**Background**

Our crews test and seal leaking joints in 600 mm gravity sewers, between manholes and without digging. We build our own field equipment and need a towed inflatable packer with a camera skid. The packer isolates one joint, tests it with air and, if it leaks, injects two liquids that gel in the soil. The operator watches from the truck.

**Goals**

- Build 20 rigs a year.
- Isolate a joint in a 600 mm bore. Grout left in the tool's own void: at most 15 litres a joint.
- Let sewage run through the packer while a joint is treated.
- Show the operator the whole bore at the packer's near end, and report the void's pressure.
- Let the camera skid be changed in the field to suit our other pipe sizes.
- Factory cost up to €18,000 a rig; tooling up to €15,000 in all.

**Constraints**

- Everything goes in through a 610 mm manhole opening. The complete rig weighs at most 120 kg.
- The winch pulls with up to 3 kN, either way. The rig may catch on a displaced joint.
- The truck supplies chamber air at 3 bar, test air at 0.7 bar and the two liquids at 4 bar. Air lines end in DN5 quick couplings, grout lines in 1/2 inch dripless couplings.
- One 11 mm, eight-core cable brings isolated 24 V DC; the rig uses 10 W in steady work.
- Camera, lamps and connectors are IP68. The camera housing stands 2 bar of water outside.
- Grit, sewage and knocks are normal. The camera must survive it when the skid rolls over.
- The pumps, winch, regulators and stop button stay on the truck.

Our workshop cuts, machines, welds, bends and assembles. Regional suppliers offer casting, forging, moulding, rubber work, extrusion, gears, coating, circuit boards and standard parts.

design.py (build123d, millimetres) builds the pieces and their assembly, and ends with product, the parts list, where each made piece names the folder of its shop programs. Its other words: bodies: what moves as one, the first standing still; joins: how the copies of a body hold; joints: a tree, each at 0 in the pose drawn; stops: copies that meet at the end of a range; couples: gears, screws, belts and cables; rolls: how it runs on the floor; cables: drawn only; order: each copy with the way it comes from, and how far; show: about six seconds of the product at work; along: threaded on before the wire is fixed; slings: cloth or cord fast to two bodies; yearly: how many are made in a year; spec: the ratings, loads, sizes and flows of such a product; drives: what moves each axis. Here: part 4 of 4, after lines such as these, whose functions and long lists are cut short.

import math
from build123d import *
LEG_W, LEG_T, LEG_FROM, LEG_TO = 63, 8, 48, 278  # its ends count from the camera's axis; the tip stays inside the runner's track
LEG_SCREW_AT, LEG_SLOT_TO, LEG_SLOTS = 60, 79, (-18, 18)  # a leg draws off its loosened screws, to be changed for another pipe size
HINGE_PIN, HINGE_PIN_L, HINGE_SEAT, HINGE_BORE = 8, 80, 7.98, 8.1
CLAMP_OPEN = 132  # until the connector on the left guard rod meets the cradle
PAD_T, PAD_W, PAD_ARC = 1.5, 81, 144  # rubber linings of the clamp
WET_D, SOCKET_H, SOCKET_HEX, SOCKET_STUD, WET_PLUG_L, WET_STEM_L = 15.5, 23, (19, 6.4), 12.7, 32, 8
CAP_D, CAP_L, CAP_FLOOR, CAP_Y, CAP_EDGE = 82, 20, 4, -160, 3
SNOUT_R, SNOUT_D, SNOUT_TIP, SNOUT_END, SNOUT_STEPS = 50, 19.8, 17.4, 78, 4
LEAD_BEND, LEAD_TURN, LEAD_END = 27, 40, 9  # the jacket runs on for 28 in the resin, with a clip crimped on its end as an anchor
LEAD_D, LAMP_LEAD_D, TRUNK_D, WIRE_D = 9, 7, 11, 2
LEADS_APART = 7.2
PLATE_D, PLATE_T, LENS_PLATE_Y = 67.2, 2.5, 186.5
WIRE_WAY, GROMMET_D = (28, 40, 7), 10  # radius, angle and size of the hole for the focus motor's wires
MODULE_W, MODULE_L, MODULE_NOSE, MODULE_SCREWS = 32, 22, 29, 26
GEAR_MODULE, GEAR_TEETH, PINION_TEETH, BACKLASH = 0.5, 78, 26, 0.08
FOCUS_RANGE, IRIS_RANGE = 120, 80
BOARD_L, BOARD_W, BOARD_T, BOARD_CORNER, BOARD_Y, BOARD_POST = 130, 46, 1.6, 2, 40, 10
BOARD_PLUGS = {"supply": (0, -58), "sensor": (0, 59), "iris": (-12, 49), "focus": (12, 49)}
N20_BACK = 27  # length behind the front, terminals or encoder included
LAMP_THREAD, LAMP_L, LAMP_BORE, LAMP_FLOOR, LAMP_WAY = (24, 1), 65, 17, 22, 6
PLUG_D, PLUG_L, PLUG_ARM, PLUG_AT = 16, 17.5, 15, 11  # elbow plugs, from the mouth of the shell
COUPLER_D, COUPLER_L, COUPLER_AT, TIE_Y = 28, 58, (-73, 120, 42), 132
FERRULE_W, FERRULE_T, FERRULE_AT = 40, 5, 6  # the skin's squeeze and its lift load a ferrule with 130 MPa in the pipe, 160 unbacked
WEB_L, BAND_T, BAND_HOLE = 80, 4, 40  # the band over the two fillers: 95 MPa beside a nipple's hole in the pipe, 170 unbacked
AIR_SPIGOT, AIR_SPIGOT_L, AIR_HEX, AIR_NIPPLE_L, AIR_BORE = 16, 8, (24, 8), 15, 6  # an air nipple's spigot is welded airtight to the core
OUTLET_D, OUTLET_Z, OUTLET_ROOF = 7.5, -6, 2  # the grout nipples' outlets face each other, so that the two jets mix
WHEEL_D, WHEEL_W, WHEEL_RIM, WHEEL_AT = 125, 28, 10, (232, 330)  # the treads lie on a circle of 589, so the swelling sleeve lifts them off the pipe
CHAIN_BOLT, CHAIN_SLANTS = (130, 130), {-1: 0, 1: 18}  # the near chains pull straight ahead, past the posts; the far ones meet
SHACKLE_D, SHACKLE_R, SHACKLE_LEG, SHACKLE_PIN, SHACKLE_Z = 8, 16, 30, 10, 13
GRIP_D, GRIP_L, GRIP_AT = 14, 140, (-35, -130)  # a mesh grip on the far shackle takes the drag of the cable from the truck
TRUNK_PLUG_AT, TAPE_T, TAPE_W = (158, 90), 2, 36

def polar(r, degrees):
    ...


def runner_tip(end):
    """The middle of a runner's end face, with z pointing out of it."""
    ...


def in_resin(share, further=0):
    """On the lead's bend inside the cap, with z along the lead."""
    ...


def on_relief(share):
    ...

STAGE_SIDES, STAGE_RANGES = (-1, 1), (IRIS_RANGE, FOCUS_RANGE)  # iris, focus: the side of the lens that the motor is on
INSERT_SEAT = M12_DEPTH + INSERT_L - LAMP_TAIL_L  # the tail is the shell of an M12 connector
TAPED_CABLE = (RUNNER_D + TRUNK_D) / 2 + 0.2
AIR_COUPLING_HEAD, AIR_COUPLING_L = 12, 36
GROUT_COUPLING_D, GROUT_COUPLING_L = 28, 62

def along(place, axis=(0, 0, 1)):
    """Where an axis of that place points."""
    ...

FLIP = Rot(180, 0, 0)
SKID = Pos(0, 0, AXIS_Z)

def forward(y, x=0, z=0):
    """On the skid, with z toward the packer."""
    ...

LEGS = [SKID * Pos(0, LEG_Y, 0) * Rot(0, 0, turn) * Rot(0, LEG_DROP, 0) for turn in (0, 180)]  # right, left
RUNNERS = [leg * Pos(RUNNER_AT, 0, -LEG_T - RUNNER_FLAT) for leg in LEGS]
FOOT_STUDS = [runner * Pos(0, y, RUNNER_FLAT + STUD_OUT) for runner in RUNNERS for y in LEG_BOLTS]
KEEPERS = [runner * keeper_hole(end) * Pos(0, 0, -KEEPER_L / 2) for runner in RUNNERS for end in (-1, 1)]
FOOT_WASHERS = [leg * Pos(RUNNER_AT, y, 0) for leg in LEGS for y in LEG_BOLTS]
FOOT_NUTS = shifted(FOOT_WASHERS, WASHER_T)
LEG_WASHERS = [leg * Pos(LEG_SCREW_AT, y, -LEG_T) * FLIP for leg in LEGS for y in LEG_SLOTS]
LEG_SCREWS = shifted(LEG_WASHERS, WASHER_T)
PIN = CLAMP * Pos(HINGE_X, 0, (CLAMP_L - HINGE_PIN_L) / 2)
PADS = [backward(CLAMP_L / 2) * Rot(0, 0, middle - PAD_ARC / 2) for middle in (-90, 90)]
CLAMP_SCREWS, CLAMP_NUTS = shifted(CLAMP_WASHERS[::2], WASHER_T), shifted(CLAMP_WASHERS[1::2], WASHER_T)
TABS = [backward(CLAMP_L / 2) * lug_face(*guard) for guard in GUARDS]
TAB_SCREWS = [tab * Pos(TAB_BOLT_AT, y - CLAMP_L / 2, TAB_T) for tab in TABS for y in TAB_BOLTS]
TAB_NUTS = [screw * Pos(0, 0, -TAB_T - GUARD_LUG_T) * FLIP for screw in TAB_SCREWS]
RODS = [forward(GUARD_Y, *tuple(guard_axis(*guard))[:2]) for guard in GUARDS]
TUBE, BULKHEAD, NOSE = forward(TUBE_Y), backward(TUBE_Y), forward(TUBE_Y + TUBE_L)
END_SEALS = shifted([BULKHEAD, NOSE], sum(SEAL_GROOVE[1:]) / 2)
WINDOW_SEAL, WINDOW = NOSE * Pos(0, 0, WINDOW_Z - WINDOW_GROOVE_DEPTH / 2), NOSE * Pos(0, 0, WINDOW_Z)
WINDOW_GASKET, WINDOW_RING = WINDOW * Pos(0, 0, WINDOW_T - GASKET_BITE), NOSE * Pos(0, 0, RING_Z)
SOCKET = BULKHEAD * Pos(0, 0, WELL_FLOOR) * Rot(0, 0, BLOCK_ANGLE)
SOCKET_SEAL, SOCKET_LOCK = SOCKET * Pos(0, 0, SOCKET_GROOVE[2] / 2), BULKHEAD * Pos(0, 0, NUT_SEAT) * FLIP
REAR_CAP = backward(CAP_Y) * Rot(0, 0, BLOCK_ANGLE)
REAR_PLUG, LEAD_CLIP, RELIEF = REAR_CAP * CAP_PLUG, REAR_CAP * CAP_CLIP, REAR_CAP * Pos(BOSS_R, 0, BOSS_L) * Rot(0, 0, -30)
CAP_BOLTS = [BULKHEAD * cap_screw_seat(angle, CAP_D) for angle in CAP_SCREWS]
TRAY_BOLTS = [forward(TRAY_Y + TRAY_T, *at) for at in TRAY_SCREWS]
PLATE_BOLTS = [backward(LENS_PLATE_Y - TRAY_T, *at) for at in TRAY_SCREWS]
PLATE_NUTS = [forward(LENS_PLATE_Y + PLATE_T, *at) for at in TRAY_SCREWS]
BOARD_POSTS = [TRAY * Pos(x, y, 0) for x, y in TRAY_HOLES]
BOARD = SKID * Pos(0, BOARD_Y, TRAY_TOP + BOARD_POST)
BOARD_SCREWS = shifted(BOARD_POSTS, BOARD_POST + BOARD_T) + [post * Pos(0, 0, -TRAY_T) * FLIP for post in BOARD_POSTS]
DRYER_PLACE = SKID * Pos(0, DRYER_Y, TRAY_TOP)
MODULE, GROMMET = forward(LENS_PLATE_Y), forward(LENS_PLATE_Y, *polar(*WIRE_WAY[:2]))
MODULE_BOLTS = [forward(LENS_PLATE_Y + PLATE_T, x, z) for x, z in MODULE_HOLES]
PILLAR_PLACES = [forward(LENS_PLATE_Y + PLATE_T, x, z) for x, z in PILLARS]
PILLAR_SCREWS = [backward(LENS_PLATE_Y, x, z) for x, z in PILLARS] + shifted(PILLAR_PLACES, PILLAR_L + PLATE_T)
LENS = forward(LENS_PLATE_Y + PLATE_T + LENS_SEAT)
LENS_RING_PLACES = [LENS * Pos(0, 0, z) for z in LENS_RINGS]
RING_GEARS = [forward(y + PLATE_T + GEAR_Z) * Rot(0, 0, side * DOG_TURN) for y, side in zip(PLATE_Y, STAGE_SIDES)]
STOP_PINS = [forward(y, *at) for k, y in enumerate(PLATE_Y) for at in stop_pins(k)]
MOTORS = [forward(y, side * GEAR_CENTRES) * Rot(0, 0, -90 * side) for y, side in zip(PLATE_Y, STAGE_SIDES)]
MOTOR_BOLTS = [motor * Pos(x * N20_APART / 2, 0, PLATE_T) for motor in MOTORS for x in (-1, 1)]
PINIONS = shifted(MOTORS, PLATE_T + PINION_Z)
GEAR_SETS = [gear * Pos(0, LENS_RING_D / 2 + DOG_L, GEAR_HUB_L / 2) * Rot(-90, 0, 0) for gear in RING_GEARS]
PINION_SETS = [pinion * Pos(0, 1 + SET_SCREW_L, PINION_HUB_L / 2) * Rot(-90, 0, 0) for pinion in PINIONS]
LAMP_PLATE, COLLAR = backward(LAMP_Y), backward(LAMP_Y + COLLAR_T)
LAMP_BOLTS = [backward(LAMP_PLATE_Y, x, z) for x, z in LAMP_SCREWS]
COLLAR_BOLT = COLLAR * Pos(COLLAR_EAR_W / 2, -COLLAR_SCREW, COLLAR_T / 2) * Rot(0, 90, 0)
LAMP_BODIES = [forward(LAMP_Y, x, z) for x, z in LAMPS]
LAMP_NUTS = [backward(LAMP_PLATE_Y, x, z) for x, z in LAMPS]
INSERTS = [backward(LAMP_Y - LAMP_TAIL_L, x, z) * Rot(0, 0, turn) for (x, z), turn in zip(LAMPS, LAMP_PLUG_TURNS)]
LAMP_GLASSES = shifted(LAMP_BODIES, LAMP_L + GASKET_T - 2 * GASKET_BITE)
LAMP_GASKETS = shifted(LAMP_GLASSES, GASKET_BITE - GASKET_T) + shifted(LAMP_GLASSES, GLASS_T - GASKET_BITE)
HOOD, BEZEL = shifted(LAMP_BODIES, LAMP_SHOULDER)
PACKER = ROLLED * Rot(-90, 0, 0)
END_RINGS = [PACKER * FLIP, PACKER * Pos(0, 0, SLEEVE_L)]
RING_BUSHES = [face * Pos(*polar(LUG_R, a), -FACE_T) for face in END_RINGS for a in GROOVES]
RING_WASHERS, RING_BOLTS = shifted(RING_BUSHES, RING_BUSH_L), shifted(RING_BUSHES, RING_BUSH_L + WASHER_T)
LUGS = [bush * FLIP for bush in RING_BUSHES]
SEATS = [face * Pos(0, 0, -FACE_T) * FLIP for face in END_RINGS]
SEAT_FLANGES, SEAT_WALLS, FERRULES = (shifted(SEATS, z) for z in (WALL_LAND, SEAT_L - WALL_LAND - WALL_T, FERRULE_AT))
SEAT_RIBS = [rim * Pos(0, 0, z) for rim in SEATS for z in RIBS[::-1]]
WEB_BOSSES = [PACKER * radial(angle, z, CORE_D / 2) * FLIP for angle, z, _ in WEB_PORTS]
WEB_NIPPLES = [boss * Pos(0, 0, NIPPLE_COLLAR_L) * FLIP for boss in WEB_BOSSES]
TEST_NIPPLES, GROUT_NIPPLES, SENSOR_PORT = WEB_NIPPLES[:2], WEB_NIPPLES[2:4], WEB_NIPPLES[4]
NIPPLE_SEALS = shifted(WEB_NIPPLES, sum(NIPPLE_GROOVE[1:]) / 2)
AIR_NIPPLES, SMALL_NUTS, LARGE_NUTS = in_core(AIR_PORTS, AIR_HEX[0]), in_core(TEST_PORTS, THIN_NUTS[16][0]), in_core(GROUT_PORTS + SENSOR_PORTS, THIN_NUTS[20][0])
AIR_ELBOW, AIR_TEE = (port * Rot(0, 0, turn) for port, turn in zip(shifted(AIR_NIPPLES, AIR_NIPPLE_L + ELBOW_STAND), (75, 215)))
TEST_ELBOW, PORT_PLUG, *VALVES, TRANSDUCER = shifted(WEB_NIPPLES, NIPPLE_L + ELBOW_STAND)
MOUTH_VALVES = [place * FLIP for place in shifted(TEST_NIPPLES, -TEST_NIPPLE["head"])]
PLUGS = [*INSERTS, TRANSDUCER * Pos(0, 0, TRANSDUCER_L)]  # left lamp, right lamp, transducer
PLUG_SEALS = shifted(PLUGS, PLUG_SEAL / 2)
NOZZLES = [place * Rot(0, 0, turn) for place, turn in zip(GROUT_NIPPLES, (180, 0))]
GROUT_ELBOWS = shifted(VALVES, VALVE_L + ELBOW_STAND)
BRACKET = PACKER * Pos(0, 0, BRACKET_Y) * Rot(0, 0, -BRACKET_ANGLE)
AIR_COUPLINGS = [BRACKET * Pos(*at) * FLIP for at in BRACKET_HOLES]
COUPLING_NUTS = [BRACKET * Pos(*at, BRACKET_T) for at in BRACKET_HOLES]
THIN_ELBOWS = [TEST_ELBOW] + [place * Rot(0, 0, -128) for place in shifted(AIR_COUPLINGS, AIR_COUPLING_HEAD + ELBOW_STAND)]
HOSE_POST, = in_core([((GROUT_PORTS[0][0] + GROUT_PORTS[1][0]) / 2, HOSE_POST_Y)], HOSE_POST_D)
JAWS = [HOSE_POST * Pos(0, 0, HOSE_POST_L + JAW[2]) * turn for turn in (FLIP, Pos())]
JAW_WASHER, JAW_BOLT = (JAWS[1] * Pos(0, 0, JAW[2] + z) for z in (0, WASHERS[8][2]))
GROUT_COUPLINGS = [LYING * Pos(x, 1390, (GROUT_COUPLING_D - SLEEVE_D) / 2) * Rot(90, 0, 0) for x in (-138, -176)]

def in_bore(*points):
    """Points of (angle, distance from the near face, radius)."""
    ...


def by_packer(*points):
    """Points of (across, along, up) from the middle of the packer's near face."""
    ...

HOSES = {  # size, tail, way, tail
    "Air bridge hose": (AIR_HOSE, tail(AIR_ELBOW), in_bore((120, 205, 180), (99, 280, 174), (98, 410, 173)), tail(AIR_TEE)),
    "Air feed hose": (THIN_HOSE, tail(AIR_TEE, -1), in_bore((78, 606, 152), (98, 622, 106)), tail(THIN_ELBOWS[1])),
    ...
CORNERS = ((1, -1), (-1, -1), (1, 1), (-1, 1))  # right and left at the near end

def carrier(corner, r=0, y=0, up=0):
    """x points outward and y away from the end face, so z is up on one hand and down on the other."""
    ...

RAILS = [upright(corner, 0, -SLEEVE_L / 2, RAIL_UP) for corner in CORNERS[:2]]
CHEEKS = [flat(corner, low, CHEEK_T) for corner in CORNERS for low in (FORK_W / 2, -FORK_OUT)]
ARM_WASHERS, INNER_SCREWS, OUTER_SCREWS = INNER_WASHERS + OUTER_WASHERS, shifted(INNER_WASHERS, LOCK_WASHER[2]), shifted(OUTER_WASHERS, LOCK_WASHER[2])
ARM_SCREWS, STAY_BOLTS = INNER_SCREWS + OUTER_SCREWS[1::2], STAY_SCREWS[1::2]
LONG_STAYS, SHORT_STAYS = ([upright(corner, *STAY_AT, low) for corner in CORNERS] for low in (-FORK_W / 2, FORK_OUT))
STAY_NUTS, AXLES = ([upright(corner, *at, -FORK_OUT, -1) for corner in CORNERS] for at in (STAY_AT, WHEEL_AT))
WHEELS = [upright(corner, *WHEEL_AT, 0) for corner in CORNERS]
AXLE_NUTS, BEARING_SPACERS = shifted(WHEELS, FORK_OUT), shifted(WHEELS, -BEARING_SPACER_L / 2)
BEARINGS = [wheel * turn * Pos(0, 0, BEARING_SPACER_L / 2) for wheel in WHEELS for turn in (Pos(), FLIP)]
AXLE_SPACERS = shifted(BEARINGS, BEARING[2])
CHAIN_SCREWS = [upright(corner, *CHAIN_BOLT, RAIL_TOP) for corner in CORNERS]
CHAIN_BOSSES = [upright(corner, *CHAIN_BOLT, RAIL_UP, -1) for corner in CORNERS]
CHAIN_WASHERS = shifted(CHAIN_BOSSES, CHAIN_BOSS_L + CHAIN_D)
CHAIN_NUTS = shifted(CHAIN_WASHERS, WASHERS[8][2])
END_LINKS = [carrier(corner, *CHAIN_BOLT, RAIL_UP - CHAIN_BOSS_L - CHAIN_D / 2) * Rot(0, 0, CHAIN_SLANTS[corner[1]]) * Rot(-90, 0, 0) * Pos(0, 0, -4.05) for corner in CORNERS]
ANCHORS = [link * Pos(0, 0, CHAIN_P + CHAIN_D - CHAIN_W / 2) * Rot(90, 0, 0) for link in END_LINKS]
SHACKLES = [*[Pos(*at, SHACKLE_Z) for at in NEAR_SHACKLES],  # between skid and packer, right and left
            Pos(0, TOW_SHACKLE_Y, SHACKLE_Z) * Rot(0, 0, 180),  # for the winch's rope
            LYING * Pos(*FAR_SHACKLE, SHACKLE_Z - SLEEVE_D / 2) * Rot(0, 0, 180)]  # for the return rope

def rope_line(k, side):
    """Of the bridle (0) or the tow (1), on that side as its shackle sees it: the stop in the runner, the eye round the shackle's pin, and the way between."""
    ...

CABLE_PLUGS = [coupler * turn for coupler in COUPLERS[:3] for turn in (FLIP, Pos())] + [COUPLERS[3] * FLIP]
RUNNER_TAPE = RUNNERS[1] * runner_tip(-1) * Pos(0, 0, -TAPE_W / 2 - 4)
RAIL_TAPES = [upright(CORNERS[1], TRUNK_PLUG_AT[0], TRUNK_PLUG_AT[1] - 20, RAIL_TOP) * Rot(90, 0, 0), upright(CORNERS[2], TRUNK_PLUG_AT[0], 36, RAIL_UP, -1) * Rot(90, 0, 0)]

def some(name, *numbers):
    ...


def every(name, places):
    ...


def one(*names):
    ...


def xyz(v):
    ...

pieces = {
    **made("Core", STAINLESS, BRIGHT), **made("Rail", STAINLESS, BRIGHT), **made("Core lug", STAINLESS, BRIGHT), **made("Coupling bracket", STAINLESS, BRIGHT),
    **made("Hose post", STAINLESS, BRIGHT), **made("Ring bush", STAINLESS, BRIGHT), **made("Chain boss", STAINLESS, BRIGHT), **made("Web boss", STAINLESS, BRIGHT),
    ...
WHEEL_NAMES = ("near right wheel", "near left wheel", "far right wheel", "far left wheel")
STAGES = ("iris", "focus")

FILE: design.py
# Hoses, ropes, shackles and the far chains hang free; each counts with the body that it is fast to
bodies = {
    "packer": one("Core"),
    **{name: some("Wheel", k) + some("Bearing outer ring", 2 * k - 1, 2 * k) for k, name in enumerate(WHEEL_NAMES, 1)},
    "right chain": one("Near right chain"),
    "left chain": [*one("Near left chain", "Left bridle rope"), "Shackle-2"],
    "skid": [*one("Cradle", "Hinge pin", "Clamp pad", "Camera tube", "Bulkhead", "Nose", "Window seal", "Window", "Window gasket", "Window ring", "Rear socket", "Rear plug", "Rear cap",
                  "Socket seal", "Socket nut", "Bend relief", "Lead clip", "Tray", "Camera board", "Desiccant", "Lens plate", "Grommet", "Focus plate", "Sensor module", "Lens barrel", "Lens glass", "Lamp collar", "Collar screw",
                  "Lamp plate", "Lamp hood", "Lamp bezel", "Potting resin", "Right bridle rope", "Right tow rope", "Left tow rope"),
             *[copy for name in ("Plate screw", "Plate nut", "Lamp insert", "End seal", "Gear motor", "Lamp plate screw", "Lamp body", "Lamp nut", "Elbow plug", "Plug nut",
                                 "Bulb holder", "Bulb", "Lamp glass") for copy in some(name, 1, 2)],
             *some("Shackle", 1, 3), *some("Plug seal", 1, 2), *every("Stop pin", STOP_PINS), *every("Rear cap screw", CAP_BOLTS),
             *every("Leg washer", LEG_WASHERS), *every("Leg screw", LEG_SCREWS), *every("Tray screw", TRAY_BOLTS), *every("Board post", BOARD_POSTS),
             *every("Board screw", BOARD_SCREWS), *every("Module screw", MODULE_BOLTS), *every("Pillar", PILLAR_PLACES), *every("Pillar screw", PILLAR_SCREWS),
             *every("Motor screw", MOTOR_BOLTS), *every("Lamp gasket", LAMP_GASKETS)],
    **{f"{side} leg": some("Leg", k) + some("Runner", k) + [copy for name in ("Foot stud", "Foot washer", "Foot nut", "Keeper pin") for copy in some(name, 2 * k - 1, 2 * k)] + more
       for k, side, more in ((1, "right", []), (2, "left", one("Runner tape")))},
    "clamp cap": [*one("Clamp cap", "Connector shell", "Cable tie"), "Clamp pad-2", *some("Connector boot", 1, 2), *every("Guard tab", TABS), *every("Guard rod", RODS),
                  *every("Tab screw", TAB_SCREWS), *every("Tab nut", TAB_NUTS)],
    **{f"clamp bolt {k}": some("Clamp bolt", k) + some("Clamp washer", 2 * k - 1, 2 * k) for k in (1, 2)},
    **{f"clamp nut {k}": some("Clamp nut", k) for k in (1, 2)},
    **{f"{name} ring": [f"{piece}-{k}" for piece in ("Lens ring", "Ring gear", "Gear set screw")] for k, name in enumerate(STAGES, 1)},
    **{f"{name} pinion": [f"{piece}-{k}" for piece in ("Motor shaft", "Pinion", "Pinion set screw")] for k, name in enumerate(STAGES, 1)},
}

HOSE_ENDS = [("Air bridge hose", "Air elbow-1", "Air hose clip-1"), ("Air bridge hose", "Air tee-1", "Air hose clip-2"),
             ("Air feed hose", "Air tee-1", "Thin hose clip-1"), ("Air feed hose", "Thin elbow-2", "Thin hose clip-2"),
             ("Test hose", "Thin elbow-1", "Thin hose clip-3"), ("Test hose", "Thin elbow-3", "Thin hose clip-4"),
             ("Yellow grout hose", "Grout elbow-1", "Grout hose clip-1"), ("Yellow grout hose", "Grout coupling-1", "Grout hose clip-2"),
             ("Red grout hose", "Grout elbow-2", "Grout hose clip-3"), ("Red grout hose", "Grout coupling-2", "Grout hose clip-4")]
ROPES = {side: one(f"{side.title()} bridle rope", f"{side.title()} tow rope") for side in ("right", "left")}
SLEEVE = one("Core", "Inner filler", "Outer filler", "Sleeve lining", "Sleeve cords", "Sleeve cover")
joins = [
    *[[copy, "Core-1", "weld"] for copy in every("Rail", RAILS) + every("Core lug", LUGS) + one("Coupling bracket", "Hose post")],  # TIG
    *[[boss, f"Rail-{1 + k % 2}", "weld"] for k, boss in enumerate(every("Chain boss", CHAIN_BOSSES))],
    *[[copy, "Core-1", "weld"] for copy in every("Air nipple", AIR_NIPPLES) + every("Web boss", WEB_BOSSES)],  # airtight all round, as are the seats' walls
    *[[f"Seat {name}-{k}", other, "weld"] for k in (1, 2) for name in ("wall", "flange") for other in ("Core-1", f"Seat rim-{k}")],
    *[[rib, f"Seat rim-{1 + k // 2}", "weld"] for k, rib in enumerate(every("Seat rib", SEAT_RIBS))],
    *[[f"{name}-{n}", f"Carrier post-{k}", "weld"] for k in range(1, 5) for name, n in (("Carrier arm", k), ("Carrier cheek", 2 * k - 1), ("Carrier cheek", 2 * k))],
    *[[f"Guard rod-{k}", f"Guard tab-{k}", "weld"] for k in (1, 2, 3)],  # along the whole tab
    *[[outer, inner, "glue"] for inner, outer in zip(SLEEVE, SLEEVE[1:])],  # cold cement; the skin's three layers are vulcanised to each other
    *[pair for k in (1, 2) for pair in (["Sleeve lining-1", f"Seat rim-{k}", "glue"], [f"Sleeve end ring-{k}", f"Ferrule-{k}", "glue"])],
    *[[ring, "Sleeve cover-1", "crimp"] for ring in every("Ferrule", FERRULES) + one("Web band")],
    *[pair for name, fitting, clip in HOSE_ENDS for pair in ([f"{name}-1", fitting, "press"], [clip, f"{name}-1", "crimp"])],
    *[[f"Bearing outer ring-{n}", f"Wheel-{k}", "press"] for k in range(1, 5) for n in (2 * k - 1, 2 * k)],
    *[[chain_copy, other, "linked"] for chain_copy, link in (("Far right chain-1", "End link-3"), ("Far left chain-1", "End link-4")) for other in (link, "Shackle-4")],
    *[[rope, f"Shackle-{n}", "tie"] for k, ropes in enumerate(ROPES.values(), 1) for n, rope in zip((k, 3), ropes)],  # a swaged eye on the shackle's screw pin
    ["Cable grip-1", "Shackle-4", "tie"], ["Near left chain-1", "Shackle-2", "linked"],
    *[[pin, f"Runner-{1 + k // 2}", "press"] for k, pin in enumerate(every("Keeper pin", KEEPERS))],
    *[[pin, one("Lens plate", "Focus plate")[k // 2], "press"] for k, pin in enumerate(every("Stop pin", STOP_PINS))],
    ["Hinge pin-1", "Cradle-1", "press"], ["Clamp pad-1", "Cradle-1", "glue"], ["Clamp pad-2", "Clamp cap-1", "glue"],
    ["Lamp collar-1", "Camera tube-1", "clamp"], ["Rear cap-1", "Bulkhead-1", "snap"], ["Bend relief-1", "Rear cap-1", "glue"],
    *[["Potting resin-1", copy, "glue"] for copy in one("Rear cap", "Rear plug", "Lead clip")], ["Desiccant-1", "Tray-1", "glue"], ["Grommet-1", "Lens plate-1", "snap"], ["Lens glass-1", "Lens barrel-1", "glue"],
    *[pair for k in (1, 2) for pair in ([f"Lamp insert-{k}", f"Lamp body-{k}", "glue"], [f"Bulb holder-{k}", f"Lamp body-{k}", "glue"], [f"Bulb-{k}", f"Bulb holder-{k}", "press"])],
    ["Cable tie-1", "Guard rod-1", "tie"], ["Cable tie-1", "Connector shell-1", "tie"], ["Runner tape-1", "Runner-2", "glue"],  # wound adhesive tape
    ["Rail tape-1", "Rail-2", "glue"], ["Rail tape-1", "Connector shell-2", "glue"], ["Rail tape-2", "Rail-1", "glue"], ["Rail tape-2", "Connector shell-3", "glue"],
]


def joint(name, kind, on, moves, place, axis=(0, 0, 1), **more):
    return {"name": name, "type": kind, "on": on, "moves": moves, "at": xyz(place.position), "axis": xyz(along(place, axis)), **more}


GEAR_RATIO = GEAR_TEETH / PINION_TEETH
LEG_TRAVEL, NUT_TURN = 180, 360  # a leg is drawn clear while the skid is held up; a clamp bolt is slack enough to slide out, with its nut on
LOOSENED = {f"clamp nut {k}": NUT_TURN for k in (1, 2)}
joints = [
    *[joint(name, "hinge", "packer", name, wheel) for name, wheel in zip(WHEEL_NAMES, WHEELS)],
    *[joint(f"{side} chain", "ball", "packer", f"{side} chain", anchor, slack=True) for side, anchor in zip(("right", "left"), ANCHORS)],
    joint("shackle", "ball", "right chain", "skid", SHACKLES[0] * Pos(0, SHACKLE_R, 0), slack=True),  # the left chain pulls on the skid through its own shackle and rope; every link swings
    *[joint(f"{side} leg", "slide", "skid", f"{side} leg", LEGS[k] * Pos(LEG_SCREW_AT, 0, -LEG_T / 2), (1, 0, 0), range=[0, LEG_TRAVEL], comes_out=True, lifted=True,
            holds_by=[f"Leg-{k + 1}", "Cradle-1"]) for k, side in enumerate(("right", "left"))],
    *[joint(f"clamp bolt {k}", "slide", "skid", f"clamp bolt {k}", bolt, (1, 0, 0), range=[0, 25], comes_out=True, after={f"clamp nut {k}": NUT_TURN}) for k, bolt in enumerate(CLAMP_SCREWS, 1)],
    *[joint(f"clamp nut {k}", "screw", f"clamp bolt {k}", f"clamp nut {k}", nut, pitch=1, range=[0, NUT_TURN]) for k, nut in enumerate(CLAMP_NUTS, 1)],
    # The lamp leads lie over the clamp's cap and are unplugged before it opens
    joint("clamp", "hinge", "skid", "clamp cap", PIN * Pos(0, 0, HINGE_PIN_L / 2), range=[0, CLAMP_OPEN], after={**LOOSENED, "clamp bolt 1": 25, "clamp bolt 2": 25}),
    *[joint(name, "hinge", "skid", f"{name} ring", ring, range=[-turn / 2, turn / 2]) for name, ring, turn in zip(STAGES, LENS_RING_PLACES, STAGE_RANGES)],
    *[joint(f"{name} motor", "hinge", "skid", f"{name} pinion", motor) for name, motor in zip(STAGES, MOTORS)],
]


def put(name, places, axis=(0, 0, 1), travel=30, only=None):
    """One step for each copy, or for those with the numbers in only; it comes along an axis of its own."""
    places = places if isinstance(places, list) else [places]
    return [{"put": [f"{name}-{k}"], "from": xyz(along(place, axis)), "travel": travel} for k, place in enumerate(places, 1) if not only or k in only]


def together(names, place, axis=(0, 0, 1), travel=30):
    return [{"put": names, "from": xyz(along(place, axis)), "travel": travel}]


def group(name, steps, place, axis=(0, 0, 1), travel=100):
    return [{"group": name, "steps": steps}, *together([f"@{name}"], place, axis, travel)]


def first(*names):
    return [{"put": list(names)}]


def laid(how, *names):
    return [{"put": [name], "in_place": how} for name in names]


BACK = (0, 0, -1)


def carrier_steps(k):
    pair, wheel, right, end = (2 * k - 1, 2 * k), WHEELS[k - 1], k % 2, (k + 1) // 2
    bearing = lambda n: together([f"Bearing inner ring-{n}", f"Bearing outer ring-{n}"], BEARINGS[n - 1])
    return group(f"carrier {k}", [
        *first(f"Carrier post-{k}"), *together([f"Carrier arm-{k}"], wheel), *put("Carrier cheek", CHEEKS, (1, 0, 0), only=pair),
        *put("Long stay", LONG_STAYS, (1, 0, 0), 90, [k]), *put("Short stay", SHORT_STAYS, (1, 0, 0), 90, [k]),
        *together([f"Eye screw-{end}" if right else f"Stay bolt-{end}"], wheel, travel=90), *put("Stay nut", STAY_NUTS, only=[k]),
        *group(f"wheel {k}", [*first(f"Wheel-{k}"), *bearing(pair[1]), *put("Bearing spacer", BEARING_SPACERS, only=[k]), *bearing(pair[0]),
                              *put("Axle spacer", AXLE_SPACERS, only=pair)], wheel, (1, 0, 0)),
        *put("Axle nut", AXLE_NUTS, (1, 0, 0), only=[k]), *put("Axle bolt", AXLES, travel=60, only=[k])], wheel, travel=30) + [
        *put("Arm washer", ARM_WASHERS, only=(k, k + 4)), *put("Arm bolt", ARM_SCREWS, only=[k]), *together([f"Wing screw-{end}" if right else f"Arm bolt-{4 + end}"], wheel)]


def stage_steps(k):
    """Ring gear and pinion of the iris (1) or the focus (2)."""
    return [*put("Pinion", PINIONS, only=[k]), *put("Pinion set screw", PINION_SETS, travel=8, only=[k]),
            *put("Ring gear", RING_GEARS, travel=90, only=[k]), *put("Gear set screw", GEAR_SETS, travel=10, only=[k])]


def motor_steps(k):
    pair = (2 * k - 1, 2 * k)
    return [*put("Stop pin", STOP_PINS, travel=12, only=pair), *together([f"Gear motor-{k}", f"Motor shaft-{k}"], MOTORS[k - 1], BACK, 15), *put("Motor screw", MOTOR_BOLTS, travel=8, only=pair)]


def plug_steps(k):
    return [*put("Plug seal", PLUG_SEALS, travel=15, only=[k]), *together([f"Elbow plug-{k}", f"Plug nut-{k}"], PLUGS[k - 1], travel=15)]


def lamp_steps(k, front, place):
    return group(f"lamp {k}", [*first(f"Lamp body-{k}"), *put("Lamp insert", INSERTS, only=[k]), *together([f"Bulb holder-{k}", f"Bulb-{k}"], place, travel=50), *put("Lamp gasket", LAMP_GASKETS, only=[k]),
                               *put("Lamp glass", LAMP_GLASSES, only=[k]), *put("Lamp gasket", LAMP_GASKETS, only=[k + 2]), *put(front, place)], place, travel=90) + [
        *put("Lamp nut", LAMP_NUTS, only=[k]), *plug_steps(k)]


def connector_step(k, place, axis):
    return together([f"Connector shell-{k}", *some("Connector boot", 2 * k - 1, 2 * k)], place, axis, 20)


optics = [
    *first("Lens plate-1"), *put("Grommet", GROMMET), *put("Sensor module", MODULE, BACK), *put("Module screw", MODULE_BOLTS), *motor_steps(1),
    *together(["Lens barrel-1", "Lens glass-1", "Lens ring-1", "Lens ring-2"], LENS), *stage_steps(1),
    *put("Pillar", PILLAR_PLACES), *put("Pillar screw", PILLAR_SCREWS, only=(1, 2, 3)),
    *group("focus stage", [*first("Focus plate-1"), *motor_steps(2)], LENS), *put("Pillar screw", PILLAR_SCREWS, only=(4, 5, 6)), *stage_steps(2)]
chassis = [
    *first("Bulkhead-1"), *put("End seal", END_SEALS, BACK, travel=70, only=[1]),
    *group("socket", [*first("Rear socket-1"), *put("Socket seal", SOCKET_SEAL, BACK)], SOCKET), *put("Socket nut", SOCKET_LOCK),
    *group("tray", [*first("Tray-1"), *put("Board post", BOARD_POSTS), *put("Board screw", BOARD_SCREWS, only=(5, 6, 7, 8)), *put("Camera board", BOARD),
                    *put("Board screw", BOARD_SCREWS, only=(1, 2, 3, 4)), *put("Desiccant", DRYER_PLACE)], TUBE),
    *put("Tray screw", TRAY_BOLTS), *group("optics", optics, TUBE), *put("Plate screw", PLATE_BOLTS), *put("Plate nut", PLATE_NUTS, travel=8)]
camera = [
    *first("Camera tube-1"), *group("chassis", chassis, BULKHEAD, travel=430),
    *group("nose", [*first("Nose-1"), *put("End seal", END_SEALS, BACK, only=[2]), *put("Window seal", WINDOW_SEAL), *put("Window", WINDOW),
                    *put("Window gasket", WINDOW_GASKET), *put("Window ring", WINDOW_RING)], NOSE),
    *group("lamps", [*first("Lamp collar-1"), *put("Lamp plate", LAMP_PLATE), *put("Lamp plate screw", LAMP_BOLTS),
                     *lamp_steps(1, "Lamp hood", HOOD), *lamp_steps(2, "Lamp bezel", BEZEL)], NOSE, travel=120), *put("Collar screw", COLLAR_BOLT),
    *group("cap", [*first("Rear cap-1"), *put("Bend relief", RELIEF), *put("Lead clip", LEAD_CLIP), *put("Rear plug", REAR_PLUG, BACK), *laid("poured", "Potting resin-1")], BULKHEAD),
    *put("Rear cap screw", CAP_BOLTS)]

skid = [
    *first("Cradle-1"), *put("Clamp pad", PADS, (*polar(-1, PAD_ARC / 2), 0), only=[1]),
    *[step for k in (1, 2) for pair in [(2 * k - 1, 2 * k)] for step in (
        *group(f"leg {k}", [*first(f"Runner-{k}"), *put("Foot stud", FOOT_STUDS, only=pair), *put("Leg", LEGS, only=[k]),
                            *put("Foot washer", FOOT_WASHERS, only=pair), *put("Foot nut", FOOT_NUTS, only=pair)], LEGS[k - 1], (1, 0, 0)),
        *put("Leg washer", LEG_WASHERS, only=pair), *put("Leg screw", LEG_SCREWS, only=pair))],
    *group("camera", camera, SKID),
    *group("clamp cap", [*first("Clamp cap-1"), *put("Clamp pad", PADS, (*polar(-1, PAD_ARC / 2), 0), only=[2]),
                         *[step for k in (2, 1, 3) for pair in [(2 * k - 1, 2 * k)] for step in (
                             *group(f"guard {k}", [*first(f"Guard tab-{k}"), *together([f"Guard rod-{k}"], TABS[k - 1], (1, 0, 0))], TABS[k - 1], (1, 0, 0)),
                             *put("Tab screw", TAB_SCREWS, only=pair), *put("Tab nut", TAB_NUTS, travel=10, only=pair))]], SKID),
    *put("Hinge pin", PIN, travel=90),
    *[step for k in (1, 2) for step in group(f"clamp bolt {k}", [*first(f"Clamp bolt-{k}"), *together([f"Clamp washer-{2 * k - 1}"], SKID, BACK, 40),
                                                                 *together([f"Clamp washer-{2 * k}"], SKID, BACK), *put("Clamp nut", CLAMP_NUTS, only=[k])], SKID, (1, 0, 0))],
    *connector_step(1, SKID, (-1, 0, 0)), *laid("tied", "Cable tie-1")]
core = [
    *first("Core-1"), *put("Rail", RAILS, (-1, 0, 0), 60), *put("Chain boss", CHAIN_BOSSES), *put("Coupling bracket", BRACKET, (-1, 0, 0)), *put("Hose post", HOSE_POST),
    *put("Air nipple", AIR_NIPPLES), *put("Web boss", WEB_BOSSES), *put("Seat wall", SEAT_WALLS, BACK, 400), *put("Core lug", LUGS, BACK),
    *put("Seat rim", SEATS, BACK, 400), *put("Seat flange", SEAT_FLANGES, BACK, 350), *put("Seat rib", SEAT_RIBS, BACK, 380)]
sleeve = [  # the core's welds are tried with air and soap before any rubber goes on; nothing is cured on it
    *laid("wound", *one("Inner filler", "Outer filler")),
    *group("skin", [*first("Sleeve lining-1"), *laid("wound", *one("Sleeve cords", "Sleeve cover"))], PACKER, BACK, 1000),
    *put("Web band", PACKER, BACK, 720), *put("Ferrule", FERRULES, BACK, 400),
    *[step for k, (name, place) in enumerate(zip([*every("Test nipple", TEST_NIPPLES), *every("Grout nipple", NOZZLES), "Sensor nipple-1"], WEB_NIPPLES), 1)
      for step in group(f"nipple {k}", [*first(name), *put("Nipple seal", NIPPLE_SEALS, travel=50, only=[k])], place, BACK, 80)],
    *put("Small nipple nut", SMALL_NUTS), *put("Large nipple nut", LARGE_NUTS), *put("Sleeve end ring", END_RINGS, travel=360)]
order = [
    *core, *sleeve, *put("Ring bush", RING_BUSHES), *put("Ring washer", RING_WASHERS), *put("Ring bolt", RING_BOLTS), *put("Mouth valve", MOUTH_VALVES),
    *put("Air elbow", AIR_ELBOW), *put("Air tee", AIR_TEE), *put("Port plug", PORT_PLUG), *put("Check valve", VALVES, travel=15), *put("Grout elbow", GROUT_ELBOWS, travel=15),
    {"put": ["Pressure transducer-1"], "path": [xyz(along(TRANSDUCER) * 80), xyz(along(PACKER) * -400)]}, *plug_steps(3),
    *[{"put": [copy], "path": [xyz(along(AIR_COUPLINGS[0]) * 45), xyz(along(BRACKET, (-1, 0, 0)) * 120), xyz(along(PACKER) * 500)]} for copy in every("Air coupling", AIR_COUPLINGS)],
    *put("Coupling nut", COUPLING_NUTS, travel=40),
    {"put": ["Thin elbow-3"], "path": [xyz(along(THIN_ELBOWS[2]) * 15), xyz(along(BRACKET, (-1, 0, 0)) * 120), xyz(along(PACKER) * 400)]},  # its tail points away from its neighbour
    *put("Thin elbow", THIN_ELBOWS, travel=25, only=(1, 2)),
    *put("Hose jaw", JAWS, BACK, only=[1]), *laid("threaded", *one(*HOSES)), *put("Grout coupling", GROUT_COUPLINGS, BACK), *laid("threaded", *[clip for *_, clip in HOSE_ENDS]),
    *put("Hose jaw", JAWS, (1, 0, 0), 40, [2]), *put("Jaw washer", JAW_WASHER, travel=5), *put("Jaw bolt", JAW_BOLT, travel=42),
    *put("Chain screw", CHAIN_SCREWS, travel=45), *[step for k, washer_place in enumerate(CHAIN_WASHERS, 1) for step in together([f"End link-{k}"], washer_place)],
    *put("Chain washer", CHAIN_WASHERS), *put("Chain nut", CHAIN_NUTS), *[step for k in range(1, 5) for step in carrier_steps(k)],
    *put("Shackle", SHACKLES), *laid("threaded", *one("Near right chain", "Near left chain", "Far right chain", "Far left chain")),
    *connector_step(2, RAIL_TAPES[0], (0, 1, 0)), *connector_step(3, carrier(CORNERS[2]), (-1, 0, 0)), *laid("wound", *every("Rail tape", RAIL_TAPES)),
    *together(["Connector shell-4", "Connector boot-7"], SKID), *laid("threaded", "Cable grip-1"),
    *group("skid", skid, SKID), *laid("threaded", *ROPES["right"], *ROPES["left"]), *put("Keeper pin", KEEPERS, travel=18), *laid("wound", "Runner tape-1"),
]


def cable(d, finish, *stations):
    """Through stations of (body, point), or (body, place) where it runs along that place's z."""
    points = [at.position if isinstance(at, Location) else Vector(at) for _, at in stations]
    chord = lambda k: (points[min(k + 1, len(points) - 1)] - points[k]).normalized() if k < len(points) - 1 else Vector()
    ways = [along(at) if isinstance(at, Location) else (chord(k) + (chord(k - 1) if k else Vector())).normalized() for k, (_, at) in enumerate(stations)]
    return {"d": d, "finish": finish, "through": [[body, xyz(point), xyz(way)] for (body, _), point, way in zip(stations, points, ways)]}


def on(body, *stations):
    return [(body, at) for at in stations]


def by_camera(*points):
    return [(SKID * Pos(*point)).position for point in points]


def by_rail(corner, *points):
    return [carrier(CORNERS[corner], *point).position for point in points]


def leaves(k):
    return CABLE_PLUGS[k] * Pos(0, 0, COUPLER_L)


def enters(k):
    return leaves(k) * FLIP


def board_plug(name, dx=0):
    return BOARD * Pos(*BOARD_PLUGS[name], BOARD_T) * Pos(dx, 0, 0)


def snout(side, z):
    return REAR_CAP * Pos(SNOUT_R, side * LEADS_APART / 2, z) * FLIP


def from_plug(plug):
    return plug * Pos(PLUG_ARM, 0, PLUG_AT) * Rot(0, 90, 0)


def into_lamp(k):
    return from_plug(PLUGS[k]) * FLIP


def in_grip(share):
    return SHACKLES[3] * Pos(GRIP_AT[0], GRIP_AT[1] - share * GRIP_L, GRIP_D / 2 + 2 - SHACKLE_Z) * Rot(-90, 0, 0)


def in_cap(*points):
    return [(REAR_CAP * Pos(*point)).position for point in points]


def terminal(k, side):
    return MOTORS[k] * Pos(4 * side, 0, -N20_BACK)


# Rails, all from the truck's isolated supply through the one cable:
#   24 V, 0.5 A: camera board, through its 1 A fuse. 24 V, 0.25 A, from the board's dimmer back through the socket and the rear cap: both lamps.
#   24 V loop, 4 to 20 mA: pressure transducer.
#   12 V, 0.5 A at most, from the board's first converter: sensor module. 5 V, 1 A at most, from its second: controller, video driver and motor bridge.
# Iris motor: bridge A. Focus motor: bridge B. Both follow the serial command core, and are cut off when their current shows a stop pin.
# Video returns on a 75 ohm core.
# Winch, pumps, air valves and the stop button that cuts them are on the truck.
CABLE, PIGTAIL = "black rubber", REAR_PLUG * Pos(0, 0, WET_PLUG_L + WET_STEM_L)
cables = [
    cable(TRUNK_D, CABLE, *on("packer", leaves(6), in_grip(1), in_grip(0), *by_packer((120, 1195, -253), (185, 1135, -253), (185, 1055, -253), (110, 995, -235)),  # slack for the taut chains
                              *by_rail(2, (172, 215, -85), (160, 140, -14)), enters(5))),
    cable(TRUNK_D, CABLE, *on("packer", leaves(4), *in_bore((-45, 560, 128), (-88, 390, 160), (-108, 220, 184), (-132, 130, 132)), *by_rail(1, (102, -75, 24), (126, -30, 46)), enters(2))),
    cable(TRUNK_D, CABLE, *on("packer", leaves(3), *by_rail(1, (140, 225, 53), (138, 340, 50), (152, 430, 0))), *on("left chain", (-92, 745, 62)),
          *on("skid", (-88, 690, 14), (-62, 630, 7), (14, 614, 8), (22, 556, 24), (-56, 530, 28), (-122, 492, 22), (-160, 384, 30)),  # slack for the taut chains
          *on("left leg", RUNNER_TAPE * Pos(TAPED_CABLE, 0, TAPE_W / 2) * FLIP, RUNNER_TAPE * Pos(TAPED_CABLE, 0, -TAPE_W / 2) * FLIP, (-177, 202, 39), (-158, 195, 54), (-136, 213, 80)),
          *on("skid", (-122, 298, 89), (-97, 323, 135), (-85, 285, 205)), *on("clamp cap", enters(1))),
    cable(LEAD_D, CABLE, *on("clamp cap", leaves(0)), *on("skid", *by_camera((-89, 10, 29), (-98, -53, 11), (-96, -139, -5), (-82, -199, -12), (-59, -229, -11), (-24, -228, 1)),
                                                      *[RELIEF * on_relief(share) * FLIP for share in (1, 0.5, 0)], *[REAR_CAP * at for at in (in_resin(0), in_resin(1), in_resin(1, LEAD_END))])),
    cable(LAMP_LEAD_D, CABLE, *on("skid", snout(1, -CAP_FLOOR - 4), snout(1, -SNOUT_END), *by_camera((33, -10, 58), (39, 70, 61), (36, 135, 61), (15, 181, 54)), into_lamp(0))),
    cable(LAMP_LEAD_D, CABLE, *on("skid", snout(-1, -CAP_FLOOR - 4), snout(-1, -SNOUT_END), *by_camera((42, -10, 56), (48, 70, 66), (43, 135, 82), (21, 165, 94), (12, 186, 83)), into_lamp(1))),
    cable(6, CABLE, *on("packer", from_plug(PLUGS[2]), *by_packer((-96, 450, 44), (-84, 600, 6), (-100, 715, -50), (-60, 690, -155), (30, 600, -165), (105, 590, -95)),
                        enters(4) * Pos(0, 9, 6))),  # its other end is moulded into the trunk's boot
    cable(3, "grey plastic", *on("skid", REAR_CAP * in_resin(1, LEAD_END), *in_cap((10, 8, -38.5), (5, 19, -34), (1, 23, -20), (0, 17, -10), (0, 5, -10)), PIGTAIL * FLIP)),  # the spliced cores
    cable(WIRE_D, "red plastic", *on("skid", PIGTAIL, *in_cap((7, -4, -9), (20, -9, -7), (29, -7.5, -7), (36, -1.5, -6.8)), REAR_CAP * Pos(SNOUT_R, 0, -CAP_FLOOR - 2.5) * Rot(0, 90, 0))),
    cable(4, "grey plastic", *on("skid", SOCKET * Pos(0, 0, -SOCKET_STUD) * FLIP, *by_camera((0, -50, 3), (0, -30, 11)), board_plug("supply") * FLIP)),
    cable(3, "grey plastic", *on("skid", board_plug("sensor"), *by_camera((0, 112, 10), (0, 142, 4)), forward(LENS_PLATE_Y - MODULE_L))),
    *[cable(1, colour, *on("skid", board_plug("iris", side), *by_camera((-15 + side, 102, 8 + side), (-24, 140, 4 * side)), terminal(0, -side))) for side, colour in ((1, "red plastic"), (-1, "black plastic"))],
    *[cable(1, colour, *on("skid", board_plug("focus", side), *by_camera((15 + side, 102, 10), (21 + side, 162, 18)), forward(LENS_PLATE_Y, polar(*WIRE_WAY[:2])[0] + side, polar(*WIRE_WAY[:2])[1]),
                           (terminal(1, side) * Pos(0, 0, 1)).position)) for side, colour in ((1, "red plastic"), (-1, "black plastic"))],
    *[cable(1.5, colour, *on("skid", lamp * Pos(side, 0, INSERT_SEAT), lamp * Pos(side, 0, LAMP_FLOOR))) for lamp in LAMP_BODIES for side, colour in ((1, "red plastic"), (-1, "black plastic"))],
]


def flow(medium, bar, coupling, length, mouth, bore):
    return {"of": medium, "bar": bar, "in": xyz((coupling * Pos(0, 0, 1 - length)).position), "out": xyz(mouth.position), "bore": bore}


def squeeze(side):
    """What bridle and tow rope press a runner's two tips inward with, under the winch's full pull."""
    front, rear = ((RUNNERS[side < 0] * runner_tip(end)).position for end in (side, -side))
    right, left = (link.position for link in END_LINKS[:2])
    slopes = (abs(front.X) - (right - left).length / 2) / (right.Y - front.Y), abs(rear.X) / rope_line(1, side)[-1].length
    return [{"on": f"Runner-{1 + (side < 0)}", "newtons": round(WINCH / 2 * slope), "way": [-side, 0, 0], "at": xyz(tip)} for tip, slope in zip((front, rear), slopes)]


TOW, WINCH = 500, 3000
CHAMBER_BAR, LIFT, GRIP_BAR = 3, 42, 18  # the unbacked skin's lift on a ring's edge, in N a mm; the pressure of the squeezed skin in a ferrule
WHEEL_TURN = math.degrees(2 * TOW / WHEEL_D)
product = {
    "name": "Sleeve packer with camera skid for 600 mm sewers",
    "yearly": 20,
    "pieces": pieces,
    "bodies": bodies,
    "joins": joins,
    "joints": joints,
    "stops": [*[{"joint": f"{side} leg", "at": 0, "between": [f"Leg-{k}", "Cradle-1"]} for k, side in ((1, "right"), (2, "left"))],
              *[{"joint": name, "at": way * STAGE_RANGES[k] / 2, "between": [f"Gear set screw-{k + 1}", f"Stop pin-{2 * k + n}"]} for k, name in enumerate(STAGES) for n, way in ((1, -1), (2, 1))]],
    "couples": [{"follows": f"{name} motor", "drive": name, "ratio": -GEAR_RATIO, "between": [f"Pinion-{k}", f"Ring gear-{k}"]} for k, name in enumerate(STAGES, 1)],
    "slings": [[rope, "left chain" if rope in bodies["left chain"] else "skid", f"{side} leg"] for side, ropes in ROPES.items() for rope in ropes],
    "drives": [{"joint": name, "by": [f"Gear motor-{k}", f"Motor shaft-{k}"], "rated": 0.15, "peak": 0.5, "speed": 40} for k, name in enumerate(STAGES, 1)],
    "rolls": {"along": [0, 1, 0], "wheels": []},
    "cables": cables,
    "order": order,
    "show": [{"light": True, "seconds": 0.5},
             {"move": {"roll": TOW, **{name: side * WHEEL_TURN for name, (side, _) in zip(WHEEL_NAMES, CORNERS)}}, "seconds": 3},
             {"move": {"focus": FOCUS_RANGE / 2, "iris": -IRIS_RANGE / 2}, "seconds": 1},
             {"move": {"focus": -FOCUS_RANGE / 4, "iris": IRIS_RANGE / 4}, "seconds": 1.5}],
    "spec": {"grams": 90000, "volts": 24, "watts": 10, "ip": 68,  # the mass is an estimate
             "loads": [*[{"on": f"End link-{k}", "newtons": round(WINCH / 2 / math.cos(math.radians(CHAIN_SLANTS[end]))), "way": xyz(along(link))}
                         for k, (link, (_, end)) in enumerate(zip(END_LINKS, CORNERS), 1)],
                       *[{"on": f"Axle bolt-{k}", "newtons": WINCH, "way": xyz(along(carrier(corner), (0, -1, 0))), "at": xyz(wheel.position)}  # one wheel stopped
                         for k, (corner, wheel) in enumerate(zip(CORNERS, WHEELS), 1) if k in (1, 4)],
                       {"in": "Web band-1", "bar": CHAMBER_BAR + 10 * 2 * LIFT / WEB_L}, {"in": "Ferrule-1", "bar": GRIP_BAR + 10 * LIFT / FERRULE_W},  # the lift spread over the width
                       *squeeze(1), *squeeze(-1), {"in": "Camera tube-1", "bar": 2}],  # the water presses on the tube from outside
             # The check valves leave 1.8 bar of grout in the void, and the treads press on the pipe with 1 bar more.
             "flows": [*[flow("air", CHAMBER_BAR, AIR_COUPLINGS[0], AIR_COUPLING_L, port * Pos(0, 0, 1 - AIR_SPIGOT_L), 3.5) for port in AIR_NIPPLES],  # to both chambers
                       flow("air", 0.7, AIR_COUPLINGS[1], AIR_COUPLING_L, TEST_NIPPLES[0] * Pos(0, 0, -2), 3.5),  # test air
                       *[flow("water", 4, coupling, GROUT_COUPLING_L, port * Pos(0, 12, OUTLET_Z), 7) for coupling, port in zip(GROUT_COUPLINGS, NOZZLES)]]},  # the two grout solutions
}
